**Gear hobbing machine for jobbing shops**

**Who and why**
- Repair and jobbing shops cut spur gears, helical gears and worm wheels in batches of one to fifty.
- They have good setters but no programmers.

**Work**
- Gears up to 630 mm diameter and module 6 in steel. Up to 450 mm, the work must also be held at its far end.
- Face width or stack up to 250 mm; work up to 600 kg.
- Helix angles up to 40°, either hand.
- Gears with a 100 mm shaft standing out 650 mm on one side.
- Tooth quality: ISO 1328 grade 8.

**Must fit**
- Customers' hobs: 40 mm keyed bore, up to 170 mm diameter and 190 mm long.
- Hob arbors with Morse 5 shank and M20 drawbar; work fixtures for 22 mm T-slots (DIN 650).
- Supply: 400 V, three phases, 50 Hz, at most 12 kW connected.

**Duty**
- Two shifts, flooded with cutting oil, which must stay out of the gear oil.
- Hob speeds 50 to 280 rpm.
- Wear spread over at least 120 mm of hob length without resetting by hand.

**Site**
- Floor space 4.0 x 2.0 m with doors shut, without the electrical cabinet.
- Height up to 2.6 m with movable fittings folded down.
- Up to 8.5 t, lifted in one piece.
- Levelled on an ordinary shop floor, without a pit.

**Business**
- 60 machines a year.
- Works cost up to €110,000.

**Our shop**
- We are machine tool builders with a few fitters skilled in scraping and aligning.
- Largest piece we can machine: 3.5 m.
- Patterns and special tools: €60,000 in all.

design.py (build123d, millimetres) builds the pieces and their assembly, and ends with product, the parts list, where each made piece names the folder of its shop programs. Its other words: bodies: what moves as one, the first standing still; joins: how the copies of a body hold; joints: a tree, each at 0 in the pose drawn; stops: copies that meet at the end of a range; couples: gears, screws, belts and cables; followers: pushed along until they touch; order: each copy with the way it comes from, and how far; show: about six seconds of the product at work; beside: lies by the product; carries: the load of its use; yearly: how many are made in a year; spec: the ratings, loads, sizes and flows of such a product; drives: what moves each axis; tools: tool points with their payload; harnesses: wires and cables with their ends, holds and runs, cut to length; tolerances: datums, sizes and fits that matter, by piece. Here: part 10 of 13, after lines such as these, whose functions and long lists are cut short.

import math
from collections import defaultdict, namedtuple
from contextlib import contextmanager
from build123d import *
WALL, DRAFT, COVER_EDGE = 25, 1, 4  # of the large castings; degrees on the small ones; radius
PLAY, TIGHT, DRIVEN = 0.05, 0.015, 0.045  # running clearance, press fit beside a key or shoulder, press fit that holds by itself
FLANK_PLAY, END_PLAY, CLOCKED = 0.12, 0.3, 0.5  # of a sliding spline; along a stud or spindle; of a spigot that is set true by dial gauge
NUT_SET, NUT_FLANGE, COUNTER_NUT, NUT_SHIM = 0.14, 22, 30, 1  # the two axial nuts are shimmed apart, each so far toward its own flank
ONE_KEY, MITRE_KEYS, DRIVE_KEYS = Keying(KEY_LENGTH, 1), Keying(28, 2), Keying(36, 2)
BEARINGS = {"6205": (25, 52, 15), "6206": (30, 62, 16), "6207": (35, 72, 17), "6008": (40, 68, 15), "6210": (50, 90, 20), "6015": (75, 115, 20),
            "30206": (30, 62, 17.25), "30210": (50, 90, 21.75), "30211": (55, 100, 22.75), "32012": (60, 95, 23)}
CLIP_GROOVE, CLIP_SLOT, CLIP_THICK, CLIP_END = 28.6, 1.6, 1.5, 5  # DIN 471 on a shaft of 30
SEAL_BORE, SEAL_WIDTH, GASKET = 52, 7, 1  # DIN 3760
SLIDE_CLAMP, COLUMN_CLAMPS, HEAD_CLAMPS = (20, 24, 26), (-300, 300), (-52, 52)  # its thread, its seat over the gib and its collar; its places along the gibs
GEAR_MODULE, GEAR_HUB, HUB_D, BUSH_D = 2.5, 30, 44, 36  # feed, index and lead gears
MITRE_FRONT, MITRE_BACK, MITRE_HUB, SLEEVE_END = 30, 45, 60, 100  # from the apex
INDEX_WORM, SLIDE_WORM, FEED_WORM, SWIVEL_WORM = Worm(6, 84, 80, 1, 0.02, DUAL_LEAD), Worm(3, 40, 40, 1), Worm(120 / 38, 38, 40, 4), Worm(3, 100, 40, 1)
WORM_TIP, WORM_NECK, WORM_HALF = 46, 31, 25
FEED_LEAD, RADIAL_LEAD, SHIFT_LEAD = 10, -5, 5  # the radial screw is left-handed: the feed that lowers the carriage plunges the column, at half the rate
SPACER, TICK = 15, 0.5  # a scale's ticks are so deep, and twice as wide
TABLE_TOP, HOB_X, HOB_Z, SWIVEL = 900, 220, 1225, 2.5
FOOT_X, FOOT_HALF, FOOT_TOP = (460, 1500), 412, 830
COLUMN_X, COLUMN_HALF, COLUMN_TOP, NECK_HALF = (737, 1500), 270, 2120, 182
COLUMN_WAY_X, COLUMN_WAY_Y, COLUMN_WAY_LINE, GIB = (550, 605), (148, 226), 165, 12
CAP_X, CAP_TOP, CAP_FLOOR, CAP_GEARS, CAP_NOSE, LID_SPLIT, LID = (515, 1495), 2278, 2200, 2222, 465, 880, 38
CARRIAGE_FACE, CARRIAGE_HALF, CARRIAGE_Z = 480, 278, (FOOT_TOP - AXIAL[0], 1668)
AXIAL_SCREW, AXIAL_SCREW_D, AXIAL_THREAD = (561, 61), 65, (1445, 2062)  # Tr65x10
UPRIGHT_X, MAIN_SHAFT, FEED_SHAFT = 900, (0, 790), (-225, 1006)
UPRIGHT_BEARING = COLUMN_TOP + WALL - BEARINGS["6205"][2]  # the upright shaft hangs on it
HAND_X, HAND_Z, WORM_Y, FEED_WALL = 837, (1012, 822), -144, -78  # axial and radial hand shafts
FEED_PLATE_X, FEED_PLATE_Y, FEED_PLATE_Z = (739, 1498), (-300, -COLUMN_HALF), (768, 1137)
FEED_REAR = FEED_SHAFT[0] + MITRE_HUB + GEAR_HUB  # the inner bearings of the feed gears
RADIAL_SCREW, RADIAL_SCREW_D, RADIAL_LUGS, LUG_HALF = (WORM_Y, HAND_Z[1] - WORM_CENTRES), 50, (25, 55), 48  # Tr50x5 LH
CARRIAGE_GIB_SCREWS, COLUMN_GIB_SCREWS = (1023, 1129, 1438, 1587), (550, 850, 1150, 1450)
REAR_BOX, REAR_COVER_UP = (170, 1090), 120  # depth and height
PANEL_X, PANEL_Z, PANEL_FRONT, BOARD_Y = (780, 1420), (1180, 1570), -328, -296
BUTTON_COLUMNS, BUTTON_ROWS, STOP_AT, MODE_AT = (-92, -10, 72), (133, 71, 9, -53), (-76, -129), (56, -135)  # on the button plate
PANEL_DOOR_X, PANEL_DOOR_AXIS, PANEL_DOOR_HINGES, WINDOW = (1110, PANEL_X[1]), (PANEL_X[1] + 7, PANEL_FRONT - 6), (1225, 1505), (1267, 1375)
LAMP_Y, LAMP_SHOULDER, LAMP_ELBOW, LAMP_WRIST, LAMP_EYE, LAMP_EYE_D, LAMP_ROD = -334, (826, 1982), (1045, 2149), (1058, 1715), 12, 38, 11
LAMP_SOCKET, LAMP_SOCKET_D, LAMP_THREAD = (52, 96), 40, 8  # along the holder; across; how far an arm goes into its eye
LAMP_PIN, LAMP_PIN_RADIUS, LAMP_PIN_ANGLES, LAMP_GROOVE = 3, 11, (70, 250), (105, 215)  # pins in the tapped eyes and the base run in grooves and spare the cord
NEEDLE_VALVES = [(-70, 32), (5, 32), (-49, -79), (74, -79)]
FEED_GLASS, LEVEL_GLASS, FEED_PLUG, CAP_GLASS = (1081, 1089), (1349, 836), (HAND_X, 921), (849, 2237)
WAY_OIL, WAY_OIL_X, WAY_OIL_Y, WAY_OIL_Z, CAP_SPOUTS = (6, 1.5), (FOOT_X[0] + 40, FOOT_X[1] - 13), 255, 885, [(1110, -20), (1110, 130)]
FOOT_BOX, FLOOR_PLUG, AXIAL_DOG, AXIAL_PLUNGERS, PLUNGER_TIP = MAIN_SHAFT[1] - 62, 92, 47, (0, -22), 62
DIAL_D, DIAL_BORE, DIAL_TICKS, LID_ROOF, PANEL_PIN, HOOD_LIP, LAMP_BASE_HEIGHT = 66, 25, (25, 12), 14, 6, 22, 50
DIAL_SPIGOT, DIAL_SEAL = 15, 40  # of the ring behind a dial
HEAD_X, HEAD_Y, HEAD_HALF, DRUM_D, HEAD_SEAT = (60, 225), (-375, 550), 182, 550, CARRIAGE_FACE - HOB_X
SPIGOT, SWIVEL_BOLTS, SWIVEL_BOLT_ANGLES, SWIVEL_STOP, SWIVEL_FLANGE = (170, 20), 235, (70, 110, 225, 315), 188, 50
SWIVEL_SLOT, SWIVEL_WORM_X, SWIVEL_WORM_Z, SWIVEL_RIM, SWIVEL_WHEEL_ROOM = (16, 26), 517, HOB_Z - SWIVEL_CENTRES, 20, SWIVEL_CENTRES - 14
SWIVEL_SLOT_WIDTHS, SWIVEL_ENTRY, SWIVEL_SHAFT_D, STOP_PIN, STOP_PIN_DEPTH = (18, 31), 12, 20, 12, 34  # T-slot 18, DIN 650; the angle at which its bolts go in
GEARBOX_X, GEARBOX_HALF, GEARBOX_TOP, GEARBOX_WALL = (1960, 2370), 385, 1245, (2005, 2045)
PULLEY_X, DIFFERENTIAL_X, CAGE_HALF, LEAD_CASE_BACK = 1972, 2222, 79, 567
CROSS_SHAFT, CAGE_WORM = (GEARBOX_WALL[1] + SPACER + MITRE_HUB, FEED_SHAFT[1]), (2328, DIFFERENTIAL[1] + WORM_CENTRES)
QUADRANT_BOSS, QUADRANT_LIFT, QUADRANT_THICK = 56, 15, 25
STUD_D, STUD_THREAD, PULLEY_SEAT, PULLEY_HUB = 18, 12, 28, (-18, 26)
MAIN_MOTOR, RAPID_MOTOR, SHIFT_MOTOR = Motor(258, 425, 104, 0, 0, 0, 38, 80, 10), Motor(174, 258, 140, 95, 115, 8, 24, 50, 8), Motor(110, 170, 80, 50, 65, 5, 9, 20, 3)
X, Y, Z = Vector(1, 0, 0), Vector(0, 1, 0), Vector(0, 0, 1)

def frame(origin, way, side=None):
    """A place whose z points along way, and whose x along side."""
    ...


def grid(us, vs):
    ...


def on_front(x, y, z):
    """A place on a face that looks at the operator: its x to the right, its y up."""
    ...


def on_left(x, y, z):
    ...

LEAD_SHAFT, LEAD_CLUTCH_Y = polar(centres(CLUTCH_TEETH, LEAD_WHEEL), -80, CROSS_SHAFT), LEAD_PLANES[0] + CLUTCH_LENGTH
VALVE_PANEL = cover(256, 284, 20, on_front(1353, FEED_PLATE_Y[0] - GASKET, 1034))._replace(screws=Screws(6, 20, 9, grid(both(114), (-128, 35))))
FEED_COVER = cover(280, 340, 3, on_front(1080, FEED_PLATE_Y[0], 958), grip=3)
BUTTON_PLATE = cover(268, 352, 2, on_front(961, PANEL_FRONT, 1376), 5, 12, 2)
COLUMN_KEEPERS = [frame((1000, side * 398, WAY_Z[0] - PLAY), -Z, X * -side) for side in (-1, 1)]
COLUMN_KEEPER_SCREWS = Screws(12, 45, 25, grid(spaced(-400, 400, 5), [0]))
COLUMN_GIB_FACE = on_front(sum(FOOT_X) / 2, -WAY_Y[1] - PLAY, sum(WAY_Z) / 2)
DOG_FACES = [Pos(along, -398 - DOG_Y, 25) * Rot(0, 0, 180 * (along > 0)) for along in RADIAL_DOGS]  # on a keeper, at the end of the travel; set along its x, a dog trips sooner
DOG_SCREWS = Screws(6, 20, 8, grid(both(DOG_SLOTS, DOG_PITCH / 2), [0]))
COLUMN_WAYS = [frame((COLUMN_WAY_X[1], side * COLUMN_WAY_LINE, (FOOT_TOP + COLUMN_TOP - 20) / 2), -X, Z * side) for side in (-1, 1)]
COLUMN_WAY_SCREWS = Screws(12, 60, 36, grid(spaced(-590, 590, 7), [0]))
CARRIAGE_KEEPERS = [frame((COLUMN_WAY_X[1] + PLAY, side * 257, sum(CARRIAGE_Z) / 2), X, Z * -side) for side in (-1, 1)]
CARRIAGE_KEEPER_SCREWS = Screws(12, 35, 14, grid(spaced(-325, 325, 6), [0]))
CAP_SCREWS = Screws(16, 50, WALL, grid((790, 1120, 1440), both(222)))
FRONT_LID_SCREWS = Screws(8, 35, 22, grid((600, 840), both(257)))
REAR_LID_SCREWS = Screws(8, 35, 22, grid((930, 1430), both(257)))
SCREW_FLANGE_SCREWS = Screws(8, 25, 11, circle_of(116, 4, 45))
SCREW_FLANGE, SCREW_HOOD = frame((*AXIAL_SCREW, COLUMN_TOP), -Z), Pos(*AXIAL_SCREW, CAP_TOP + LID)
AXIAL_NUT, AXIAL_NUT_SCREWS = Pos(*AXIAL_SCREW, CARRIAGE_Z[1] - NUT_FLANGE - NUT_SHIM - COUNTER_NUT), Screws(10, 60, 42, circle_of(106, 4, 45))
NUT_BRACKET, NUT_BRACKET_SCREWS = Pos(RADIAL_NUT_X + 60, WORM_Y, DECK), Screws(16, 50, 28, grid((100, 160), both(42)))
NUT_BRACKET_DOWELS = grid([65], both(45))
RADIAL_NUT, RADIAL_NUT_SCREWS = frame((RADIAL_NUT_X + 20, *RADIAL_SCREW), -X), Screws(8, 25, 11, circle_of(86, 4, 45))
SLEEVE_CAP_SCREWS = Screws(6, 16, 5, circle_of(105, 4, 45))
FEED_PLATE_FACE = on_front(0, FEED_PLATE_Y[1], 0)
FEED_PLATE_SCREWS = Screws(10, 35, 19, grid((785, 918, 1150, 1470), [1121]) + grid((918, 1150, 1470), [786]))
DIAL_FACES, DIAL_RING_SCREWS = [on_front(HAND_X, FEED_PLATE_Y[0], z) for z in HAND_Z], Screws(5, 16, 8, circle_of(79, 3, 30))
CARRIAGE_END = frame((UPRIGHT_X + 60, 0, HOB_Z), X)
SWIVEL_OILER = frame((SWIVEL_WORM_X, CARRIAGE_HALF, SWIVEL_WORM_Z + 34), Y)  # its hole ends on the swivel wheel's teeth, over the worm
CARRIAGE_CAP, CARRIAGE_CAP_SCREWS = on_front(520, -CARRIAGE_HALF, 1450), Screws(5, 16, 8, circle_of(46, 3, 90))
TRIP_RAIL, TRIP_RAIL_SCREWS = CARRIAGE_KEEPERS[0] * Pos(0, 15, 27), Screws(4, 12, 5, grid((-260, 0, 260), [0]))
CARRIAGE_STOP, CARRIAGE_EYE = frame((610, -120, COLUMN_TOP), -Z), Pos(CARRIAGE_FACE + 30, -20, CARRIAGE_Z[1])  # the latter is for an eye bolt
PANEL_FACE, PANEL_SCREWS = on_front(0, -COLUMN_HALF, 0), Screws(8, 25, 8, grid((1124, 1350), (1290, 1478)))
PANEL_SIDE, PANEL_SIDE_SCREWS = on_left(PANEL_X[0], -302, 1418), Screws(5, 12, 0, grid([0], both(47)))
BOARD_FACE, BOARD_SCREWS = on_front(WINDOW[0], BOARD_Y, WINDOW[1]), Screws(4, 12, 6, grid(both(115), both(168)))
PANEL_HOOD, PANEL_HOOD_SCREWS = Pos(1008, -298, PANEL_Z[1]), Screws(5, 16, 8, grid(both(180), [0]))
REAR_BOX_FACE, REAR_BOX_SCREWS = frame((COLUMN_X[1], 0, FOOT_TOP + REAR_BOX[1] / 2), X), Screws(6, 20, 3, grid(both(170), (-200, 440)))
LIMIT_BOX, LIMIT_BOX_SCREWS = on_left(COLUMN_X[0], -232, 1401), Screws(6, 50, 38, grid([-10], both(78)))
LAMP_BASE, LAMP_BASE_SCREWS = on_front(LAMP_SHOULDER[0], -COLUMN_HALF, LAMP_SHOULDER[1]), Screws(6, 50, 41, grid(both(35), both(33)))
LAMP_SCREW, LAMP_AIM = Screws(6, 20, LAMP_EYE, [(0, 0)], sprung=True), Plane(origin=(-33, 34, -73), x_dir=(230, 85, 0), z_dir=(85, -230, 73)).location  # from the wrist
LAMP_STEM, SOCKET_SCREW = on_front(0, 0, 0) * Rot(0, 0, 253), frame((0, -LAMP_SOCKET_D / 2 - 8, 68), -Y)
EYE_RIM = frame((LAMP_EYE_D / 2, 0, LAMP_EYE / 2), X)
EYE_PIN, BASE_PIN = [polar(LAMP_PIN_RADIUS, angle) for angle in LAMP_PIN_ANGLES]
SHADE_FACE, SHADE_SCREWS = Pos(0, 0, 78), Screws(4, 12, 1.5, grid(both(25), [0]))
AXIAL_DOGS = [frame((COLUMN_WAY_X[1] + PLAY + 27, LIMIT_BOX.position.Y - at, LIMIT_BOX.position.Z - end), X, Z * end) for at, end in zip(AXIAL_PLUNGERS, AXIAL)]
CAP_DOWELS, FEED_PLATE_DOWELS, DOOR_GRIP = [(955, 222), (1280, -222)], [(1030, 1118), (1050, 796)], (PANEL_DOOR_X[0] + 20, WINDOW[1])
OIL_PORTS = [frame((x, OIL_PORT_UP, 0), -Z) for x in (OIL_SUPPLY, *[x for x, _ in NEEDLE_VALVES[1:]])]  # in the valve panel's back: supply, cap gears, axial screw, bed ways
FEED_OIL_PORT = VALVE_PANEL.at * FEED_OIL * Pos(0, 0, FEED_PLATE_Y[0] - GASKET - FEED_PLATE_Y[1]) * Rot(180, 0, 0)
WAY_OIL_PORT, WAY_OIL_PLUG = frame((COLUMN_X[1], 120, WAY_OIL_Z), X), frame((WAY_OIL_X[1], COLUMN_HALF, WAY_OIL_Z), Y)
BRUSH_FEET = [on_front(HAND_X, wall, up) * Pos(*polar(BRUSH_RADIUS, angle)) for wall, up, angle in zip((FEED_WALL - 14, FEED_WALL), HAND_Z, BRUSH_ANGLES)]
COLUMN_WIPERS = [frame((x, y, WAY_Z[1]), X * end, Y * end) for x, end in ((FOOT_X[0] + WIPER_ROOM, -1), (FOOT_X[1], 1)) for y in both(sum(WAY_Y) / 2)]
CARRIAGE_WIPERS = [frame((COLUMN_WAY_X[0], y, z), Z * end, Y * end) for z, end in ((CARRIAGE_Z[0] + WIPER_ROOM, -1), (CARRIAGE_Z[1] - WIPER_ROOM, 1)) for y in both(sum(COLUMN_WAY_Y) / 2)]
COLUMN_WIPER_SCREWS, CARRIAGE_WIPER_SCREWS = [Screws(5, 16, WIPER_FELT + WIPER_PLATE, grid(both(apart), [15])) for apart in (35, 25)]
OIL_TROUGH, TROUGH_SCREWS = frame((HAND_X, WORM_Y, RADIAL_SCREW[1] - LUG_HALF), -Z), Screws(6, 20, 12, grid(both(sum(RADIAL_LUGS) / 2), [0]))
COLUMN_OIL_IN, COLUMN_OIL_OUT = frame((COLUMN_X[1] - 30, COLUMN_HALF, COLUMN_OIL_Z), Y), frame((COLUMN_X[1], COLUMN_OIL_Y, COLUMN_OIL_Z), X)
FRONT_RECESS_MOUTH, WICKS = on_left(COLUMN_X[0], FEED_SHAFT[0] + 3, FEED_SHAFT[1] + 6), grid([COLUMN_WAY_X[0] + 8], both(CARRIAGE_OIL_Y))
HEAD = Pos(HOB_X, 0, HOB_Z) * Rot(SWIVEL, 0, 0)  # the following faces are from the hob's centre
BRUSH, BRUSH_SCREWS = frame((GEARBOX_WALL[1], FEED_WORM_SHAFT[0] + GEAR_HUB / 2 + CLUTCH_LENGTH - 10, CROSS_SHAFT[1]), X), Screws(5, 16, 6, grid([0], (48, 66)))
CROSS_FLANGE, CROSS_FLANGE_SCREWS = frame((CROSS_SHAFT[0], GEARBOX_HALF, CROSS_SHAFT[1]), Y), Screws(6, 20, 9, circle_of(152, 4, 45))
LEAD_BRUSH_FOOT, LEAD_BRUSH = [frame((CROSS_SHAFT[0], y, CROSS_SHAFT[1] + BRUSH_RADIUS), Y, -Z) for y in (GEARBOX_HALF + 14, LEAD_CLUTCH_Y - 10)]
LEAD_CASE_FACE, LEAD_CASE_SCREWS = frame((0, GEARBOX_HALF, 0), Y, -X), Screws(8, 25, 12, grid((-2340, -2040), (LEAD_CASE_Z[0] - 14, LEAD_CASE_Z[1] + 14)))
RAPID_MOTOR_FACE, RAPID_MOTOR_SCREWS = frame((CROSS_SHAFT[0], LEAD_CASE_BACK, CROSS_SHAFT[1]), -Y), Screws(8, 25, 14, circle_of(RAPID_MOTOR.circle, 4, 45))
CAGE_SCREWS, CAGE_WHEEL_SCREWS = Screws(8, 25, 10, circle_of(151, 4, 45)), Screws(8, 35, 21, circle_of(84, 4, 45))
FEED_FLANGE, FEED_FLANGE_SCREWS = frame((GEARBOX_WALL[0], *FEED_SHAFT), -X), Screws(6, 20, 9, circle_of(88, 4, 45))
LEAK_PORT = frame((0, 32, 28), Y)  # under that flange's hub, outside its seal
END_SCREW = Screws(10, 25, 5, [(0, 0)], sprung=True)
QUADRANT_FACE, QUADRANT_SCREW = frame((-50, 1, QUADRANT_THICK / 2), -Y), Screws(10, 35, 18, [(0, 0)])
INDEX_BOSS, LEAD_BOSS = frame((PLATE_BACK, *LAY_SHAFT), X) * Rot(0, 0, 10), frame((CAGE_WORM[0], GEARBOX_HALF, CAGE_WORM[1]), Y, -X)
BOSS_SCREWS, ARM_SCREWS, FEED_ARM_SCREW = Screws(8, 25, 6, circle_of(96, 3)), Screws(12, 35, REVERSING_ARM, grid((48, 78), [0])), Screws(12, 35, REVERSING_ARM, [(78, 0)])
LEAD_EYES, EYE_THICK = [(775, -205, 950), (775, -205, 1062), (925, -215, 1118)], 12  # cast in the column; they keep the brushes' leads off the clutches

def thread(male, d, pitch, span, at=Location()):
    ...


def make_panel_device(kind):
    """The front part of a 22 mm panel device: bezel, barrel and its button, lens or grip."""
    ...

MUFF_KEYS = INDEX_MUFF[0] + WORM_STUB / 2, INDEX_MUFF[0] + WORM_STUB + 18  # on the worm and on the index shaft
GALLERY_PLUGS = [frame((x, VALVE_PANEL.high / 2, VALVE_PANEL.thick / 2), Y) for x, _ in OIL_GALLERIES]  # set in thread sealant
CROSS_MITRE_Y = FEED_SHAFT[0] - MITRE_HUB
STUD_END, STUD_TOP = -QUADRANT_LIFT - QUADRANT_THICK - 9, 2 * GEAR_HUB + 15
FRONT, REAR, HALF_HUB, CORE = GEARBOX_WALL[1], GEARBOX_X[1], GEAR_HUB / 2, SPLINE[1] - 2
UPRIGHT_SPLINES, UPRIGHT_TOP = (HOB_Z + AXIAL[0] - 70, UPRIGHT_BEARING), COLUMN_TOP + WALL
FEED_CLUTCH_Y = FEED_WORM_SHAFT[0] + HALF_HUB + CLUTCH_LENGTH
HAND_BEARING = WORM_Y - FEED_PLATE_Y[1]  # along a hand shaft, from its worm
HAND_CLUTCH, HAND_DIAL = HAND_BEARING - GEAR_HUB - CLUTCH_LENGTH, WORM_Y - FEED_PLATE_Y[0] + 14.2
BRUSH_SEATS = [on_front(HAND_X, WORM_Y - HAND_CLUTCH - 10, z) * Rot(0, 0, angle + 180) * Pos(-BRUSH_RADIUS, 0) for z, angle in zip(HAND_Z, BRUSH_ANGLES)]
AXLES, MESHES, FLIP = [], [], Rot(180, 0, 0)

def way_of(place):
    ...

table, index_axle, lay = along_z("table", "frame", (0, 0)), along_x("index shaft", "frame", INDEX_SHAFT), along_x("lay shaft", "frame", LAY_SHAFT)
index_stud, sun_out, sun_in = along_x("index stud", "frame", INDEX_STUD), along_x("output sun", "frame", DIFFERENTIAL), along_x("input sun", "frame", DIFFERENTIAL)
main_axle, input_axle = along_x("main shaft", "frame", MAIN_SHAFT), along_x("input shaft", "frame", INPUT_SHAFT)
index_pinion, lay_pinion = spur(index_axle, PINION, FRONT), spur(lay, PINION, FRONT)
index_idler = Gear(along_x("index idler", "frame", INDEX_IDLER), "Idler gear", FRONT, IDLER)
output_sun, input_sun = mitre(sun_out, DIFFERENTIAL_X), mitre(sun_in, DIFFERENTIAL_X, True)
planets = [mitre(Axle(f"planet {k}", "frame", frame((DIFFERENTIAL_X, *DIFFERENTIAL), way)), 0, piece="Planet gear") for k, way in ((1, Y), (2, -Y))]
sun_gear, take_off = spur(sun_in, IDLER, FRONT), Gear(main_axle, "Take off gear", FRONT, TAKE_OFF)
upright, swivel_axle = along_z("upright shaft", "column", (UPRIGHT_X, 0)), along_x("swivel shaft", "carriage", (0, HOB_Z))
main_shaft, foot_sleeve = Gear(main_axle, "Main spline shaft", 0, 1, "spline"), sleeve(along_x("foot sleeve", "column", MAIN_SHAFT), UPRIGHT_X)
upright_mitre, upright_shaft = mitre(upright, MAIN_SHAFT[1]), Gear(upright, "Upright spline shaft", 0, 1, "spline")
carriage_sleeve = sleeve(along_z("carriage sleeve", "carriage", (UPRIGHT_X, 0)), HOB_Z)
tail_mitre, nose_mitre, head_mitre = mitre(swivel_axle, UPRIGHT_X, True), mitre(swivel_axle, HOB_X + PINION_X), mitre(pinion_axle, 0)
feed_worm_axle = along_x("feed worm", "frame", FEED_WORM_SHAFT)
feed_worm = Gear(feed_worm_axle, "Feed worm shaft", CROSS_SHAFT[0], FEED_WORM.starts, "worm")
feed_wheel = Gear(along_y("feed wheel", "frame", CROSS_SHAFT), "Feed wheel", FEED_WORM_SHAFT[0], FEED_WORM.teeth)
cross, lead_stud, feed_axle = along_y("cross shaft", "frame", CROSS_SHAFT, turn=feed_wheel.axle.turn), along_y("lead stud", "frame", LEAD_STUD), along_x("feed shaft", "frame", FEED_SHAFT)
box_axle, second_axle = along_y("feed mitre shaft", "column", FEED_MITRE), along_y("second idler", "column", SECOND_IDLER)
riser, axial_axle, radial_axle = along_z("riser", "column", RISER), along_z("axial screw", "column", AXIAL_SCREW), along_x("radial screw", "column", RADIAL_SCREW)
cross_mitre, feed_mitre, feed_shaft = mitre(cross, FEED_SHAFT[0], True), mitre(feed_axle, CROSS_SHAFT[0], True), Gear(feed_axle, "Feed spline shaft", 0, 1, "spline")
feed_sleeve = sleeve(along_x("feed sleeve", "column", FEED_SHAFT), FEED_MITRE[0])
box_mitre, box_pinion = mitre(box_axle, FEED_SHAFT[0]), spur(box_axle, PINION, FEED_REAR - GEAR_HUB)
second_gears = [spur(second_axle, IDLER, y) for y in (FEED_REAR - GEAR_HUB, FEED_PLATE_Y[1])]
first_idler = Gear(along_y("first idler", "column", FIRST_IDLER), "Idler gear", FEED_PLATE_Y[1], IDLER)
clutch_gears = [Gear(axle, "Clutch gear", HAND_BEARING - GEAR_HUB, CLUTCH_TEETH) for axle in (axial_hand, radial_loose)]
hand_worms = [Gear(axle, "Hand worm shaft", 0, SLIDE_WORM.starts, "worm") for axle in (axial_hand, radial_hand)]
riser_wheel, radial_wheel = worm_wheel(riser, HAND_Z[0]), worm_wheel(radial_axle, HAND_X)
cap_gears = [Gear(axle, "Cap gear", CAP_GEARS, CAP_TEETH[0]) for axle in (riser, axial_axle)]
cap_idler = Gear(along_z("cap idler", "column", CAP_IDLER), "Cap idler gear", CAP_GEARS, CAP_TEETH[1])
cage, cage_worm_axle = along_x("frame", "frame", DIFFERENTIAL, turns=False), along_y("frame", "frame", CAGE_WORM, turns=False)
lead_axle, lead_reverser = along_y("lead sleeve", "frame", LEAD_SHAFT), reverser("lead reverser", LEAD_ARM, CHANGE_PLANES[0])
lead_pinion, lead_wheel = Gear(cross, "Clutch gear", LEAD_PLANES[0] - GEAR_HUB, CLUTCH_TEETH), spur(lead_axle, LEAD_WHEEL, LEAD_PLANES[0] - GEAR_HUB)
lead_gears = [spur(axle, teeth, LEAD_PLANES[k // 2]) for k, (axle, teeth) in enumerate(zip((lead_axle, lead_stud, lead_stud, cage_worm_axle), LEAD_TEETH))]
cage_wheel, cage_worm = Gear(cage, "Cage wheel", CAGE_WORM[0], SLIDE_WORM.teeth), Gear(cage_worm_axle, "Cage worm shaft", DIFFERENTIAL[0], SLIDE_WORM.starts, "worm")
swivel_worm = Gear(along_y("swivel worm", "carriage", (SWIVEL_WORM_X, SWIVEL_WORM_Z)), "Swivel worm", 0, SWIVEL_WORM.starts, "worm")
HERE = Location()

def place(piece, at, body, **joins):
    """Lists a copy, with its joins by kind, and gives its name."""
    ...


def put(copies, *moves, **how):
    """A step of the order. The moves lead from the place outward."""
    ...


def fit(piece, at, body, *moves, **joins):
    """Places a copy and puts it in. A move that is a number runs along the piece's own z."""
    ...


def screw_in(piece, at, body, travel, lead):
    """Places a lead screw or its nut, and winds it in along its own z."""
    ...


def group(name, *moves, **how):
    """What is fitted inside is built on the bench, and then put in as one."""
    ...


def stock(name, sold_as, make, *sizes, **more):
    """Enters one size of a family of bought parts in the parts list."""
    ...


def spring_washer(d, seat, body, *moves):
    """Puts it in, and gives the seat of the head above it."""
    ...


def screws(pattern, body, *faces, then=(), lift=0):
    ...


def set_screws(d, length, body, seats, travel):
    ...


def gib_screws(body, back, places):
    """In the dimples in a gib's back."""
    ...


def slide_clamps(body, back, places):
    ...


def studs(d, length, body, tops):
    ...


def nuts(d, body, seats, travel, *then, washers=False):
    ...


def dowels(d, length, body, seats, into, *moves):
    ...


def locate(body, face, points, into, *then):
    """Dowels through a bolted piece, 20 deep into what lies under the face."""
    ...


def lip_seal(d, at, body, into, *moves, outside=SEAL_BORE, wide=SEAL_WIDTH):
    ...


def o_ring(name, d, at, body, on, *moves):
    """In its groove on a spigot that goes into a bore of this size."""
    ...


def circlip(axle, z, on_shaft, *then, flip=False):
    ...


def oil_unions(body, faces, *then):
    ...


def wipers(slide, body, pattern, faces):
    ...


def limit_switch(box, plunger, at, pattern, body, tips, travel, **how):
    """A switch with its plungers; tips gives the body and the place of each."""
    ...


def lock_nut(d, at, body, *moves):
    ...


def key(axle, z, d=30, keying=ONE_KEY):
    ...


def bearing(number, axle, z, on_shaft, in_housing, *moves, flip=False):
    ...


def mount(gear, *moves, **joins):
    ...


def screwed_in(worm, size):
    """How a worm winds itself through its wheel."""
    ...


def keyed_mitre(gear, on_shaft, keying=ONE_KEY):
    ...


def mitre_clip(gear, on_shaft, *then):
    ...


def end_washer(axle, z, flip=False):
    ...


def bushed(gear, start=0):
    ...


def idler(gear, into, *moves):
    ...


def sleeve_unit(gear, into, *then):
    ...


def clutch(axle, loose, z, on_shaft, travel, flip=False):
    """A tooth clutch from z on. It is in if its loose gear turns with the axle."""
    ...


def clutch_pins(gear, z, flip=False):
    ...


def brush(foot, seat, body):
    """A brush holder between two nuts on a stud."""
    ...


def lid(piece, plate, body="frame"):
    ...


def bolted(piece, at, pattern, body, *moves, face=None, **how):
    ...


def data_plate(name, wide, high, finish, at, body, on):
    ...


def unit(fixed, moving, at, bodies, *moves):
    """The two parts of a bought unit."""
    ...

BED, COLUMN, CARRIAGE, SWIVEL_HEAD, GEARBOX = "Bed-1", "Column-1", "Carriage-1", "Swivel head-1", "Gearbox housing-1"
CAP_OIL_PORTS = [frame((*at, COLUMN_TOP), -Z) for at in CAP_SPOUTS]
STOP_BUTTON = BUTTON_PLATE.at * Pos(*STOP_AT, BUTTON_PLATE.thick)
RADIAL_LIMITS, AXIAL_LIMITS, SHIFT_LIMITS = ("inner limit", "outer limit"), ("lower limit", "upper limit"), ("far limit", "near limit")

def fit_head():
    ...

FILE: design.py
def fit_carriage():
    fit("Carriage", HERE, "carriage")
    wipers("Carriage", "carriage", CARRIAGE_WIPER_SCREWS, CARRIAGE_WIPERS)
    with group("swivel shaft", X * 560):
        swivel_shaft = fit("Swivel shaft", swivel_axle.at(), swivel_axle.body)
        bearing("6206", swivel_axle, UPRIGHT_X - MITRE_HUB - 16, swivel_shaft, CARRIAGE, X * 60)
        keyed_mitre(tail_mitre, swivel_shaft, MITRE_KEYS)
    bearing("6206", swivel_axle, CARRIAGE_FACE - SPIGOT[1], swivel_shaft, CARRIAGE, X * -60)
    keyed_mitre(nose_mitre, swivel_shaft, MITRE_KEYS)
    bolted("Blind cap", CARRIAGE_END, SLEEVE_CAP_SCREWS, "carriage", 20)
    sleeve_unit(carriage_sleeve, CARRIAGE)
    fit("Oil collar", Pos(UPRIGHT_X, 0, HOB_Z - 60), "carriage", -50, press=CARRIAGE)
    o_ring("Spigot seal", SPIGOT[0], swivel_axle.place * Pos(0, 0, CARRIAGE_FACE - SPIGOT[1] / 2), "carriage", CARRIAGE, -80)
    fit("Ball oiler", SWIVEL_OILER, "carriage", 20, press=CARRIAGE)
    fit("Axial nut", AXIAL_NUT, "carriage", 150)
    fit("Nut shim", AXIAL_NUT * Pos(0, 0, NUT_FLANGE), "carriage", 60)
    bolted("Axial counter nut", AXIAL_NUT, AXIAL_NUT_SCREWS, "carriage", 60)
    bolted("Carriage cap", CARRIAGE_CAP, CARRIAGE_CAP_SCREWS, "carriage", 20)
    seats = {angle: HEAD * Rot(angle, 0, 0) * frame((HEAD_SEAT, SWIVEL_BOLTS, 0), -X) for angle in SWIVEL_BOLT_ANGLES}
    for angle in sorted(seats, key=lambda a: abs(a - 180)):
        turn = {"at": [CARRIAGE_FACE, 0, HOB_Z], "axis": [1, 0, 0], "angle": 360 * (angle > 180) + SWIVEL_ENTRY - angle - SWIVEL}
        put([place("Swivel bolt", seats[angle] * Pos(0, 0, -SWIVEL_SLOT[0]), "head")], X * -90, turn=turn)
    with group("hob head", X * -130):
        fit_head()
    for angles, moves in ((SWIVEL_BOLT_ANGLES[:2], [70]), (SWIVEL_BOLT_ANGLES[2:], [22, Z * -100])):
        nuts(16, "head", [seats[angle] * Pos(0, 0, SWIVEL_FLANGE) for angle in angles], *moves)
    worm_axle = swivel_worm.axle
    mount(swivel_worm, Z * -8, X * 160)
    worm_shaft = fit("Swivel worm shaft", worm_axle.at(), worm_axle.body, 380)
    pin = worm_axle.at(WORM_HALF + 18) * frame((-15, 0, 0), X)
    dowels(6, 30, worm_axle.body, [pin], worm_shaft, way_of(pin) * math.copysign(33, way_of(pin).X), X * 130)


def fit_feed_box():
    for eye, lift in zip(LEAD_EYES, (18, 18, 150)):
        fit("Grommet", Pos(eye), "column", lift, Y * -230, snap=COLUMN)
    for worm in hand_worms:
        bearing("6205", worm.axle, WORM_Y - FEED_WALL - 15, f"{worm.piece}-{hand_worms.index(worm) + 1}", COLUMN, Y * -350)
        mount(worm, 350)
    mount(radial_wheel, Z * -130, press="Radial screw-1")
    cup = RADIAL_LUGS[1] - 20
    with group("radial screw", X * 750):
        screw = fit("Radial screw", radial_axle.at(HAND_X), radial_axle.body)
        bearing("30206", radial_axle, HAND_X + cup, screw, COLUMN, X * -130)
        fit("Radial spacer", radial_axle.at(HAND_X + HALF_HUB), radial_axle.body, -110)
        key(radial_axle, HAND_X)
        screw_in("Radial nut", RADIAL_NUT, "frame", -270, RADIAL_LEAD)
        fit("Nut bracket", NUT_BRACKET, "frame", X * 260)
        screws(RADIAL_NUT_SCREWS, "frame", RADIAL_NUT, lift=450)
    fit("Radial spacer", radial_axle.at(HAND_X - cup), radial_axle.body, -56, Z * -100)
    bearing("30206", radial_axle, HAND_X - cup, screw, COLUMN, X * -40, Z * -100, flip=True)
    lock_nut(30, radial_axle.at(HAND_X - cup - BEARINGS["30206"][2], True), radial_axle.body, 20, Z * -100)
    mount(riser_wheel, X * 40, Y * -350, press="Riser shaft-1")
    with group("riser", Z * 1150):
        riser_shaft = fit("Riser shaft", riser.at(), riser.body)
        bearing("6206", riser, HAND_Z[0] + HALF_HUB + SPACER, riser_shaft, COLUMN, Z * -70)
        fit("Hub spacer", riser.at(HAND_Z[0] + HALF_HUB), riser.body, -60)
        key(riser, HAND_Z[0])
    fit("End washer", riser.at(HAND_Z[0] - HALF_HUB, True), riser.body, 10, Y * -200)
    screws(END_SCREW, riser.body, riser.at(HAND_Z[0] - HALF_HUB, True), then=[Y * -200])
    for worm, gear, foot, seat in zip(hand_worms, clutch_gears, BRUSH_FEET, BRUSH_SEATS):
        clutch(worm.axle, gear.axle, HAND_CLUTCH, worm.copy, 220)
        brush(foot, seat, "column")
        with group(f"{worm.axle.body} gear", Y * -200):
            bushed(gear)
            clutch_pins(gear, HAND_CLUTCH)
    with group("second idler", Y * -320):
        idler_shaft = fit("Feed idler shaft", second_axle.at(), second_axle.body)
        for gear, way, y, housing in zip(second_gears, (1, -1), (FEED_REAR, FEED_PLATE_Y[1] - 16), (COLUMN, "Feed plate-1")):
            key(second_axle, gear.z + HALF_HUB)
            mount(gear, way * 60, press=idler_shaft)
            bearing("6206", second_axle, y, idler_shaft, housing, Y * way * 30)
    with group("feed mitre shaft", Y * -320):
        mitre_shaft = fit("Feed mitre shaft", box_axle.at(), box_axle.body)
        keyed_mitre(box_mitre, mitre_shaft)
        key(box_axle, box_pinion.z + HALF_HUB)
        mount(box_pinion, 70, press=mitre_shaft)
        for y in (FEED_REAR, FEED_REAR + 16):
            bearing("6206", box_axle, y, mitre_shaft, COLUMN, Y * 40)
    with group("feed plate", Y * -260):
        plate = fit("Feed plate", HERE, "column")
        idler(first_idler, plate, Y * 40)
        sleeve_unit(feed_sleeve, plate, Y * 130)
        fit("Feed spout", HERE, "column", Y * 40, crimp=oil_unions("column", [FEED_OIL_PORT])[0])
    screws(FEED_PLATE_SCREWS, "column", FEED_PLATE_FACE)
    locate("column", FEED_PLATE_FACE, FEED_PLATE_DOWELS, COLUMN)
    for worm, face in zip(hand_worms, DIAL_FACES):
        bearing("6205", worm.axle, HAND_BEARING, worm.copy, plate, Y * -150)
        with group(f"{worm.axle.body} ring", Y * -140):
            lip_seal(DIAL_BORE, face * Pos(0, 0, SEAL_WIDTH - 11) * FLIP, "column", fit("Dial ring", face, "column"), 15, outside=DIAL_SEAL)
        screws(DIAL_RING_SCREWS, "column", face)
        with group(f"{worm.axle.body} dial", Y * -110):
            fit("Dial", worm.axle.at(HAND_DIAL), worm.axle.body)
            set_screws(6, 8, worm.axle.body, [worm.axle.at(HAND_DIAL + 19) * frame(((DIAL_BORE - PLAY) / 2 + 8, 0, 0), X)], 25)
    lid("Feed cover", FEED_COVER, "column")
    fit("Sight glass", on_front(FEED_GLASS[0], FEED_PLATE_Y[0] - 12, FEED_GLASS[1]), "column", 30)
    fit("Sight glass", on_front(LEVEL_GLASS[0], FEED_PLATE_Y[0] + 14, LEVEL_GLASS[1]), "column", 40)
    fit("Screw plug", on_front(FEED_PLUG[0], FEED_PLATE_Y[0], FEED_PLUG[1]), "column", 30)


def fit_valve_panel():
    fit("Panel gasket", VALVE_PANEL.at, "column", 40)
    with group("valve panel", Y * -60):
        panel = fit("Valve panel", VALVE_PANEL.at, "column")
        set_screws(6, 8, "column", [VALVE_PANEL.at * at for at in GALLERY_PLUGS], 12)
        oil_unions("column", [VALVE_PANEL.at * at for at in OIL_PORTS])
    screws(VALVE_PANEL.screws, "column", VALVE_PANEL.at)
    put([place("Needle valve", VALVE_PANEL.at * Pos(*at, VALVE_PANEL.thick), "column") for at in NEEDLE_VALVES], Y * -30)
    data_plate("Oil chart", 195, 52, "#55586a paint", VALVE_PANEL.at * Pos(22, 110, VALVE_PANEL.thick), "column", panel)


def fit_cap():
    cap, wide = "Column cap-1", BEARINGS["30210"][2]
    screw = screw_in("Axial screw", axial_axle.at(AXIAL_THREAD[0]), axial_axle.body, 700, FEED_LEAD)
    fit("Screw flange", SCREW_FLANGE, "column", -170)
    bearing("30210", axial_axle, COLUMN_TOP + wide, screw, cap, Z * 150, flip=True)
    with group("cap", Z * 260):
        fit("Column cap", HERE, "column")
        fit("Carriage stop", CARRIAGE_STOP, "column", 30)
        oil_unions("column", CAP_OIL_PORTS)
        put([place("Oil wick", Pos(*at, COLUMN_TOP), "column", press=cap) for at in WICKS], Z * -30)
        fit("Sight glass", on_front(CAP_GLASS[0], -COLUMN_HALF, CAP_GLASS[1]), "column", 30)
        data_plate("Cap plate", 130, 58, "#8d9088 paint", on_left(CAP_NOSE, 60, 2245), "column", cap)
    screws(CAP_SCREWS, "column", Pos(0, 0, COLUMN_TOP), then=[Z * 130])
    locate("column", Pos(0, 0, COLUMN_TOP), CAP_DOWELS, COLUMN, Z * 130)
    bearing("6205", upright, UPRIGHT_BEARING, upright_shaft.copy, cap, Z * 160)
    nuts(20, upright.body, [upright.at(UPRIGHT_TOP)], 140, washers=True)
    screws(SCREW_FLANGE_SCREWS, "column", SCREW_FLANGE, then=[Z * -50, X * -200])
    bearing("30210", axial_axle, CAP_FLOOR - wide, screw, cap, Z * 110)
    lock_nut(50, axial_axle.at(CAP_FLOOR), axial_axle.body, 90)
    bearing("6206", riser, CAP_GEARS - 16, "Riser shaft-1", cap, Z * 80)
    feet = oil_unions("column", [Pos(*at, UPRIGHT_TOP) for at in CAP_SPOUTS], Z * 130)
    fit("Screw spout", HERE, "column", 140, crimp=feet[1])
    for gear, on_shaft in zip(cap_gears, ("Riser shaft-1", screw)):
        key(gear.axle, CAP_GEARS + HALF_HUB)
        mount(gear, 70, press=on_shaft)
        end_washer(gear.axle, CAP_GEARS + GEAR_HUB)
    idler(cap_idler, cap, Z * 90)
    fit("Gear spout", HERE, "column", 140, crimp=feet[0])
    front_lid = bolted("Front lid", Pos(0, 0, CAP_TOP), FRONT_LID_SCREWS, "column", 20)
    bolted("Rear lid", Pos(0, 0, CAP_TOP), REAR_LID_SCREWS, "column", 50)
    fit("Screw hood", SCREW_HOOD, "column", 40, press=front_lid)


DEVICES = {"White button": ("push button", "#d8d8d0"), "Red button": ("push button", "#d8323c"), "Green button": ("push button", "#2f9e78"), "Blue button": ("push button", "#4aa6dc"),
           "Black button": ("push button", "#1c1c20"), "Pilot lamp": ("pilot lamp 24 V", "#f0f0e6"), "Selector": ("selector switch", "#1c1c20"), "Mode selector": ("lever switch", "#1c1c20")}
BUTTONS = ["White button", "Selector", "Black button", "Selector", "Red button", "Red button", "Red button", "Pilot lamp", "Green button", "Blue button", "Green button", "Selector", "Mode selector"]


def fit_panel():
    with group("panel box", Y * -160):
        box = fit("Panel box", HERE, "column")
        screws(PANEL_SIDE_SCREWS, "column", PANEL_SIDE)
    screws(PANEL_SCREWS, "column", PANEL_FACE, then=[Y * -140])
    bolted("Panel hood", PANEL_HOOD, PANEL_HOOD_SCREWS, "column", Y * -160)
    bolted("Programme board", BOARD_FACE, BOARD_SCREWS, "column", 130, then=[Y * -130])
    fit("Door magnet", on_front(DOOR_GRIP[0], PANEL_FRONT, DOOR_GRIP[1] + 30), "column", 20, glue=box)
    with group("panel door", Y * -100):
        door = fit("Panel door", HERE, "panel door")
        fit("Door pane", on_front(WINDOW[0], PANEL_FRONT + 3, WINDOW[1]), "panel door", -20, glue=door)
        fit("Door grip", on_front(DOOR_GRIP[0], PANEL_FRONT - 12, DOOR_GRIP[1]), "panel door", 15)
    dowels(PANEL_PIN, 30, "column", [Pos(*PANEL_DOOR_AXIS, z - 14) for z in PANEL_DOOR_HINGES], box, Z * 45, Y * -100)


def fit_button_plate():
    with group("button plate", Y * -140):
        fit("Button plate", BUTTON_PLATE.at, "column")
        holes = grid(BUTTON_COLUMNS, BUTTON_ROWS) + [MODE_AT]
        for name, hole in zip(BUTTONS, holes):
            kind, colour = DEVICES[name]
            stock(name, f"{kind} 22 mm, front part", make_panel_device, kind.split()[0], material="PA6", finish=f"{colour} plastic", grams=25, threads=[thread(True, 22, 1.5, (0, -14))])
            fit(name, BUTTON_PLATE.at * Pos(*hole, BUTTON_PLATE.thick), "column", 50)
        unit("Emergency stop body", "Emergency stop head", STOP_BUTTON, ("column", "stop button"), Y * -50)
        put([place("Contact block", BUTTON_PLATE.at * Pos(*hole), "column") for hole in holes + [STOP_AT]], Y * 20)
    screws(BUTTON_PLATE.screws, "column", BUTTON_PLATE.at)


def lamp_joint(at, back=0, toward=None):
    """The place of an eye, with its x along the arm toward another joint."""
    return on_front(at[0], LAMP_Y + back, at[1]) * Rot(0, 0, math.degrees(math.atan2(toward[1] - at[1], toward[0] - at[0])) if toward else 0)


WRIST = Pos(LAMP_WRIST[0], LAMP_Y, LAMP_WRIST[1])
GROOVED_EYES = [lamp_joint(LAMP_SHOULDER, 0, LAMP_ELBOW), lamp_joint(LAMP_ELBOW, 0, LAMP_SHOULDER), WRIST * LAMP_STEM]
TAPPED_EYES = [lamp_joint(LAMP_ELBOW, LAMP_EYE, LAMP_WRIST), lamp_joint(LAMP_WRIST, 0, LAMP_ELBOW) * Rot(180, 0, 0)]
LAMP_PINS = [lamp_joint(LAMP_SHOULDER, LAMP_EYE) * Pos(*BASE_PIN), TAPPED_EYES[0] * Pos(*EYE_PIN), TAPPED_EYES[1] * Pos(*EYE_PIN, -2)]
UPPER_ARM, LOWER_ARM, LAMP_HEAD = "lamp upper arm", "lamp lower arm", "lamp head"


def fit_lamp():
    aim, pin = WRIST * LAMP_AIM, (LAMP_PIN, LAMP_EYE + 2)
    dowels(*pin, "column", LAMP_PINS[:1], bolted("Lamp base", LAMP_BASE, LAMP_BASE_SCREWS, "column", 160), Y * -20)
    with group("lamp", Y * -160):
        with group(LOWER_ARM, Y * -20):
            fit("Lamp lower arm", TAPPED_EYES[1] * EYE_RIM, LOWER_ARM)
            for at, seat in zip(TAPPED_EYES, LAMP_PINS[1:]):
                dowels(*pin, LOWER_ARM, [seat], fit("Lamp tapped eye", at, LOWER_ARM, at.x_axis.direction * -12), Y * -20)
        with group(UPPER_ARM, Y * -20):
            fit("Lamp upper arm", GROOVED_EYES[0] * EYE_RIM, UPPER_ARM)
            for at in GROOVED_EYES[:2]:
                fit("Lamp eye", at, UPPER_ARM, at.x_axis.direction * -12)
        fit("Wing screw", spring_washer(LAMP_SCREW.d, lamp_joint(LAMP_ELBOW, -LAMP_EYE), LOWER_ARM, 30) * Rot(0, 0, -40), LOWER_ARM, 30)
        with group(LAMP_HEAD, Y * -10, Z * -50):
            fit("Lamp holder", aim, LAMP_HEAD)
            fit("Lamp socket", aim, LAMP_HEAD, 50)
            set_screws(6, 8, LAMP_HEAD, [aim * SOCKET_SCREW], 20)
            studs(8, 25, LAMP_HEAD, [GROOVED_EYES[2] * EYE_RIM * FLIP * Pos(0, 0, LAMP_THREAD)])
            fit("Lamp eye", GROOVED_EYES[2], LAMP_HEAD, LAMP_STEM.x_axis.direction * -12)
        screws(LAMP_SCREW, LOWER_ARM, lamp_joint(LAMP_WRIST))
        bolted("Lamp shade", aim * SHADE_FACE, SHADE_SCREWS, LAMP_HEAD, 30, lift=170)
        fit("Lamp bulb", aim * Pos(0, 0, LAMP_SOCKET[1]), LAMP_HEAD, 190)
    screws(LAMP_SCREW, "column", lamp_joint(LAMP_SHOULDER))

def fit_column():
    with group("column", Z * 1400):
        fit("Column", HERE, "column")
        with group("upright shaft", Z * -1460):
            mount(upright_shaft)
            bearing("6206", upright, MAIN_SHAFT[1] + MITRE_HUB, upright_shaft.copy, COLUMN, Z * -60)
            keyed_mitre(upright_mitre, upright_shaft.copy, MITRE_KEYS)
        sleeve_unit(foot_sleeve, COLUMN, Z * -170)
        fit("Floor plug", Pos(UPRIGHT_X, 0, FOOT_BOX), "column", -40, press=COLUMN)
        set_screws(8, 10, "column", [WAY_OIL_PLUG], 15)
        fit("Hose union", COLUMN_OIL_IN, "column", 15)
        oil_unions("column", [WAY_OIL_PORT, COLUMN_OIL_OUT])
        fit_feed_box()
        bolted("Oil trough", OIL_TROUGH, TROUGH_SCREWS, "column", 110)
        wipers("Column", "column", COLUMN_WIPER_SCREWS, COLUMN_WIPERS)
        tips = zip(AXIAL_LIMITS, [Pos(at, 0, PLUNGER_TIP) for at in AXIAL_PLUNGERS])
        limit_switch("Limit switch box", "Axial switch plunger", LIMIT_BOX, LIMIT_BOX_SCREWS, "column", tips, 300, lift=250)
        for face in COLUMN_WAYS:
            way = bolted("Column way", face, COLUMN_WAY_SCREWS, "column", 160)
            put([place("Way plug", seat, "column", press=way) for seat in COLUMN_WAY_SCREWS.seats([face], COLUMN_WAY_X[1] - COLUMN_WAY_X[0])], X * -100)
        with group("carriage", Z * 1330):
            fit_carriage()
        gib_face = frame((sum(COLUMN_WAY_X) / 2, -COLUMN_WAY_Y[1] - PLAY, sum(CARRIAGE_Z) / 2), -Y, Z)
        fit("Carriage gib", gib_face, "carriage", Z * 1200)
        gib_screws("carriage", gib_face * Pos(0, 0, GIB), [z - sum(CARRIAGE_Z) / 2 for z in CARRIAGE_GIB_SCREWS])
        with group("dog keeper", Y * -240):
            fit("Carriage keeper", CARRIAGE_KEEPERS[0], "carriage")
            for face in AXIAL_DOGS:
                bolted("Axial dog", face, DOG_SCREWS, "carriage", 20, lift=AXIAL_DOG)
        fit("Carriage keeper", CARRIAGE_KEEPERS[1], "carriage", Y * 240)
        for face in CARRIAGE_KEEPERS:
            screws(CARRIAGE_KEEPER_SCREWS, "carriage", face, then=[face.y_axis.direction * 240])
        bolted("Trip rail", TRIP_RAIL, TRIP_RAIL_SCREWS, "carriage", Y * -160, then=[Y * -160])
        fit_cap()
        fit_panel()
        data_plate("Name plate", 510, 60, "#23232b paint", on_front(1112, -COLUMN_HALF, 2062), "column", COLUMN)
        fit_lamp()
        with group("rear box", X * 30):
            box = fit("Rear box", REAR_BOX_FACE, "column")
            fit("Rear box frame", REAR_BOX_FACE * Pos(0, 0, REAR_BOX[0]), "column", 20, weld=box)
        screws(REAR_BOX_SCREWS, "column", REAR_BOX_FACE, then=[X * REAR_BOX[0]])
        fit("Column gib", COLUMN_GIB_FACE, "column", Z * -70)
        gib_screws("column", COLUMN_GIB_FACE * Pos(0, 0, GIB), [x - sum(FOOT_X) / 2 for x in COLUMN_GIB_SCREWS])
        slide_clamps("column", COLUMN_GIB_FACE * Pos(0, 0, GIB), COLUMN_CLAMPS)
    with group("front keeper", Y * -260):
        fit("Column keeper", COLUMN_KEEPERS[0], "column")
        for face in DOG_FACES:
            bolted("Radial dog", COLUMN_KEEPERS[0] * face, DOG_SCREWS, "column", 20)
    fit("Column keeper", COLUMN_KEEPERS[1], "column", Y * 260)
    screws(COLUMN_KEEPER_SCREWS, "column", *COLUMN_KEEPERS, then=[X * 1100, Z * 300])
    screws(NUT_BRACKET_SCREWS, "frame", NUT_BRACKET, then=[X * 400, Z * 400])
    locate("frame", NUT_BRACKET, NUT_BRACKET_DOWELS, BED, X * 480, Z * 400)
    fit("Transport timber", Pos(CARRIAGE_FACE + 10, 16, FOOT_TOP), "timber", Y * 860)


def stud_gears(gears):
    """Two gears keyed on a sleeve, which runs on a headed stud."""
    axle, z = gears[0].axle, gears[0].z
    fit("Stud collar", axle.place * Pos(0, 0, z), "frame", 20)
    fit("Stud sleeve", axle.at(z), axle.body, 20)
    for gear in gears:
        key(axle, gear.z + HALF_HUB)
        mount(gear, 70)
    stud = fit("Quadrant stud", axle.place * Pos(0, 0, z), "frame", 130)
    fit("Ball oiler", axle.place * Pos(0, 0, z + STUD_TOP), "frame", 20, press=stud)


def fit_quadrant(name, seat, gears, into):
    """Change gears on a stud, whose quadrant swings on a boss round the driven shaft."""
    with group(f"{name} boss", way_of(seat) * 170):
        pivot = fit("Quadrant boss", seat, "frame", press=into)
        lip_seal(35, seat * Pos(0, 0, -3) * FLIP, "frame", pivot, 20)
    screws(BOSS_SCREWS, "frame", seat)
    x, y, _ = (seat.inverse() * gears[0].axle.place).position
    arm = seat * Pos(0, 0, QUADRANT_LIFT) * Rot(0, 0, math.degrees(math.atan2(y, x)))
    with group(name, way_of(seat) * 170):
        fit("Quadrant", arm, "frame", clamp=pivot)
        screws(QUADRANT_SCREW, "frame", arm * QUADRANT_FACE)
        stud_gears(gears)
        nuts(STUD_THREAD, "frame", [seat * Pos(x, y, QUADRANT_LIFT) * FLIP], 25, washers=True)


def fit_reverser(gear, stud="Reversing stud", pattern=ARM_SCREWS):
    """A loose gear on a slotted arm, which the setter brings between two change gears to turn their train round."""
    axle = gear.axle
    with group(f"{axle.body} arm", axle.way * 170):
        stud_copy = fit(stud, axle.place, "frame", 30, press=fit("Reversing arm", axle.place, "frame"))
    screws(pattern, "frame", axle.place)
    with group(axle.body, axle.way * 120):
        bushed(gear)
    fit("Circlip", axle.place * Pos(0, 0, gear.z + GEAR_HUB + END_PLAY), "frame", 100, snap=stud_copy)
    fit("Ball oiler", axle.place * Pos(0, 0, gear.z + GEAR_HUB + END_PLAY + CLIP_END), "frame", 100, press=stud_copy)


def fit_lead_gears():
    with group("lead clutch gear", Y * 120):
        bushed(lead_pinion)
        clutch_pins(lead_pinion, LEAD_CLUTCH_Y, flip=True)
    clutch(cross, cross, LEAD_CLUTCH_Y, None, -100, flip=True)
    brush(LEAD_BRUSH_FOOT, LEAD_BRUSH, "frame")
    key(cross, LEAD_CLUTCH_Y + HALF_HUB, RAPID_MOTOR.shaft)
    coupling = fit("Slip coupling", cross.at(LEAD_CLUTCH_Y), cross.body, 40, press="Cross shaft-1")
    fit("Stud collar", lead_axle.place * Pos(0, 0, GEARBOX_HALF + 10), "frame", 180)
    stud_gears([lead_wheel, lead_gears[0]])
    fit_quadrant("lead quadrant", LEAD_BOSS, lead_gears[1:3], GEARBOX)
    fit_reverser(lead_reverser)
    change_gear(lead_gears[3])
    with group("rapid motor", Y * 190):
        fit("Lead gear case", HERE, "frame")
        put([place("Rapid motor", RAPID_MOTOR_FACE, "frame"), place("Rapid motor shaft", cross.at(LEAD_CASE_BACK, True), cross.body, press=coupling)], Y * 70)
        screws(RAPID_MOTOR_SCREWS, "frame", RAPID_MOTOR_FACE, then=[Y * -150])
    screws(LEAD_CASE_SCREWS, "frame", LEAD_CASE_FACE)


def fit_differential():
    cage_copy = fit("Differential cage", cage.at(DIFFERENTIAL_X), "frame")
    with group("input sun", X * 280):
        input_shaft = fit("Sun input shaft", sun_in.at(), sun_in.body)
        bearing("6206", sun_in, DIFFERENTIAL_X - MITRE_HUB - 16, input_shaft, cage_copy, X * 60)
        keyed_mitre(input_sun, input_shaft)
        key(sun_in, FRONT + HALF_HUB)
    for planet in planets:
        with group(planet.axle.body, X * 120):
            bushed(planet, MITRE_FRONT)
        fit("Planet pin", planet.axle.place, "frame", 60, press=cage_copy)
    with group("output sun", X * 60):
        output_shaft = fit("Sun output shaft", sun_out.at(), sun_out.body)
        bearing("6206", sun_out, DIFFERENTIAL_X + MITRE_HUB, output_shaft, "Cage cover-1", X * -60)
        keyed_mitre(output_sun, output_shaft)
    bolted("Cage cover", cage.at(DIFFERENTIAL_X), CAGE_SCREWS, "frame", 210, face=cage.at(DIFFERENTIAL_X + MITRE_HUB))
    mount(cage_wheel, 190)
    screws(CAGE_WHEEL_SCREWS, "frame", cage.at(CAGE_WORM[0] - HALF_HUB))


def fit_gearbox_shafts():
    back = X * 380
    with group("cross shaft", Y * 780):
        cross_shaft = fit("Cross shaft", cross.at(), cross.body)
        clutch(cross, feed_wheel.axle, FEED_CLUTCH_Y, cross_shaft, 220, flip=True)
        with group("feed wheel", Y * -180):
            mount(feed_wheel)
            clutch_pins(feed_wheel, FEED_CLUTCH_Y, flip=True)
        fit("Distance tube", cross.at(CROSS_MITRE_Y + GEAR_HUB), cross.body, -170, press=cross_shaft)
        key(cross, CROSS_MITRE_Y + HALF_HUB)
        mount(cross_mitre, 60, press=cross_shaft)
        bearing("6206", cross, CROSS_MITRE_Y - 16, cross_shaft, GEARBOX, Y * -30)
        bearing("6207", cross, GEARBOX_HALF - WALL, cross_shaft, "Cross shaft flange-1", Y * 150)
    flange = bolted("Cross shaft flange", CROSS_FLANGE, CROSS_FLANGE_SCREWS, "frame", 150)
    lip_seal(35, CROSS_FLANGE * Pos(0, 0, 14) * FLIP, "frame", flange, -120)
    bolted("Clutch brush", BRUSH, BRUSH_SCREWS, "frame", Z * -130, back, then=[back])
    mount(feed_mitre, X * -14, Z * 120, back, press="Feed spline shaft-1")
    with group("feed shaft", X * -160):
        mount(feed_shaft)
        for x in (FRONT - 32, FRONT - 16):
            bearing("6206", feed_axle, x, feed_shaft.copy, GEARBOX, X * 90)
        fit("Hub spacer", feed_axle.at(FRONT), feed_axle.body, 60)
        key(feed_axle, CROSS_SHAFT[0] - MITRE_BACK)
    mitre_clip(feed_mitre, feed_shaft.copy, X * 4, Z * 120, back)
    with group("feed shaft flange", X * -870):
        flange = fit("Feed shaft flange", FEED_FLANGE, "frame")
        oil_unions("frame", [FEED_FLANGE * LEAK_PORT])
        lip_seal(40, FEED_FLANGE * Pos(0, 0, 2) * FLIP, "frame", flange, 20)
    screws(FEED_FLANGE_SCREWS, "frame", FEED_FLANGE)
    for axle, d in ((input_axle, 30), (main_axle, 35), (index_axle, 40)):
        lip_seal(d, axle.place * Pos(0, 0, GEARBOX_WALL[0]), "frame", GEARBOX, -70)
    for axle, on_shaft, rows in ((input_axle, "Input shaft-1", 2), (sun_in, "Sun input shaft-1", 2), (lay, "Lay shaft-1", 1), (feed_worm_axle, "Feed worm shaft-1", 1)):
        for row in range(rows, 0, -1):
            bearing("6206", axle, FRONT - 16 * row, on_shaft, GEARBOX, X * 34, Y * 60, Z * math.copysign(40, axle.place.position.Z - CROSS_SHAFT[1]), back)
    with group("feed worm", back, **screwed_in(feed_worm, FEED_WORM)):
        mount(feed_worm)
        bearing("6207", feed_worm_axle, REAR, feed_worm.copy, "Bearing plate-1", X * 180)
    mount(sun_gear, Z * -90, back, press="Sun input shaft-1")
    mount(lay_pinion, Z * -60, back, press="Lay shaft-1")
    with group("differential", back):
        fit_differential()
    idler(index_idler, GEARBOX, back)
    with group("index shaft", X * 2130):
        index_shaft = fit("Index shaft", index_axle.at(), index_axle.body)
        for x in (FRONT - 32, FRONT - 16):
            bearing("6206", index_axle, x, index_shaft, GEARBOX, X * 70)
        key(index_axle, MUFF_KEYS[1])
        key(index_axle, FRONT + HALF_HUB)
        mount(index_pinion, 40, press=index_shaft)
        circlip(index_axle, FRONT + GEAR_HUB, index_shaft)
    with group("lay shaft", back):
        fit("Lay shaft", lay.at(), lay.body)
        key(lay, FRONT + HALF_HUB)
    with group("main shaft", X * 1610):
        mount(main_shaft)
        key(main_axle, FRONT + HALF_HUB, 35)
        mount(take_off, -1310, press=main_shaft.copy)
        bearing("6207", main_axle, FRONT - 17, main_shaft.copy, GEARBOX, X * -1280)
    input_shaft = fit("Input shaft", input_axle.at(), input_axle.body, 450)
    key(input_axle, PULLEY_X + sum(PULLEY_HUB) / 2, PULLEY_SEAT, DRIVE_KEYS)
    fit("Input pulley", input_axle.at(PULLEY_X), input_axle.body, -100, press=input_shaft)
    end_washer(input_axle, PULLEY_X + PULLEY_HUB[0], flip=True)
    bearing("6205", cage_worm_axle, WALL - GEARBOX_HALF - 15, "Cage worm shaft-1", GEARBOX, Y * 30, X * 100)
    for axle, on_shaft in ((input_axle, input_shaft), (main_axle, main_shaft.copy), (sun_out, "Sun output shaft-1"), (lay, "Lay shaft-1")):
        bearing("6207", axle, REAR, on_shaft, "Bearing plate-1", X * 180)


def change_gear(gear, hub=GEAR_HUB, keying=ONE_KEY, last=True):
    key(gear.axle, gear.z + hub / 2, keying=keying)
    mount(gear, 150)
    if last:
        end_washer(gear.axle, gear.z + hub)
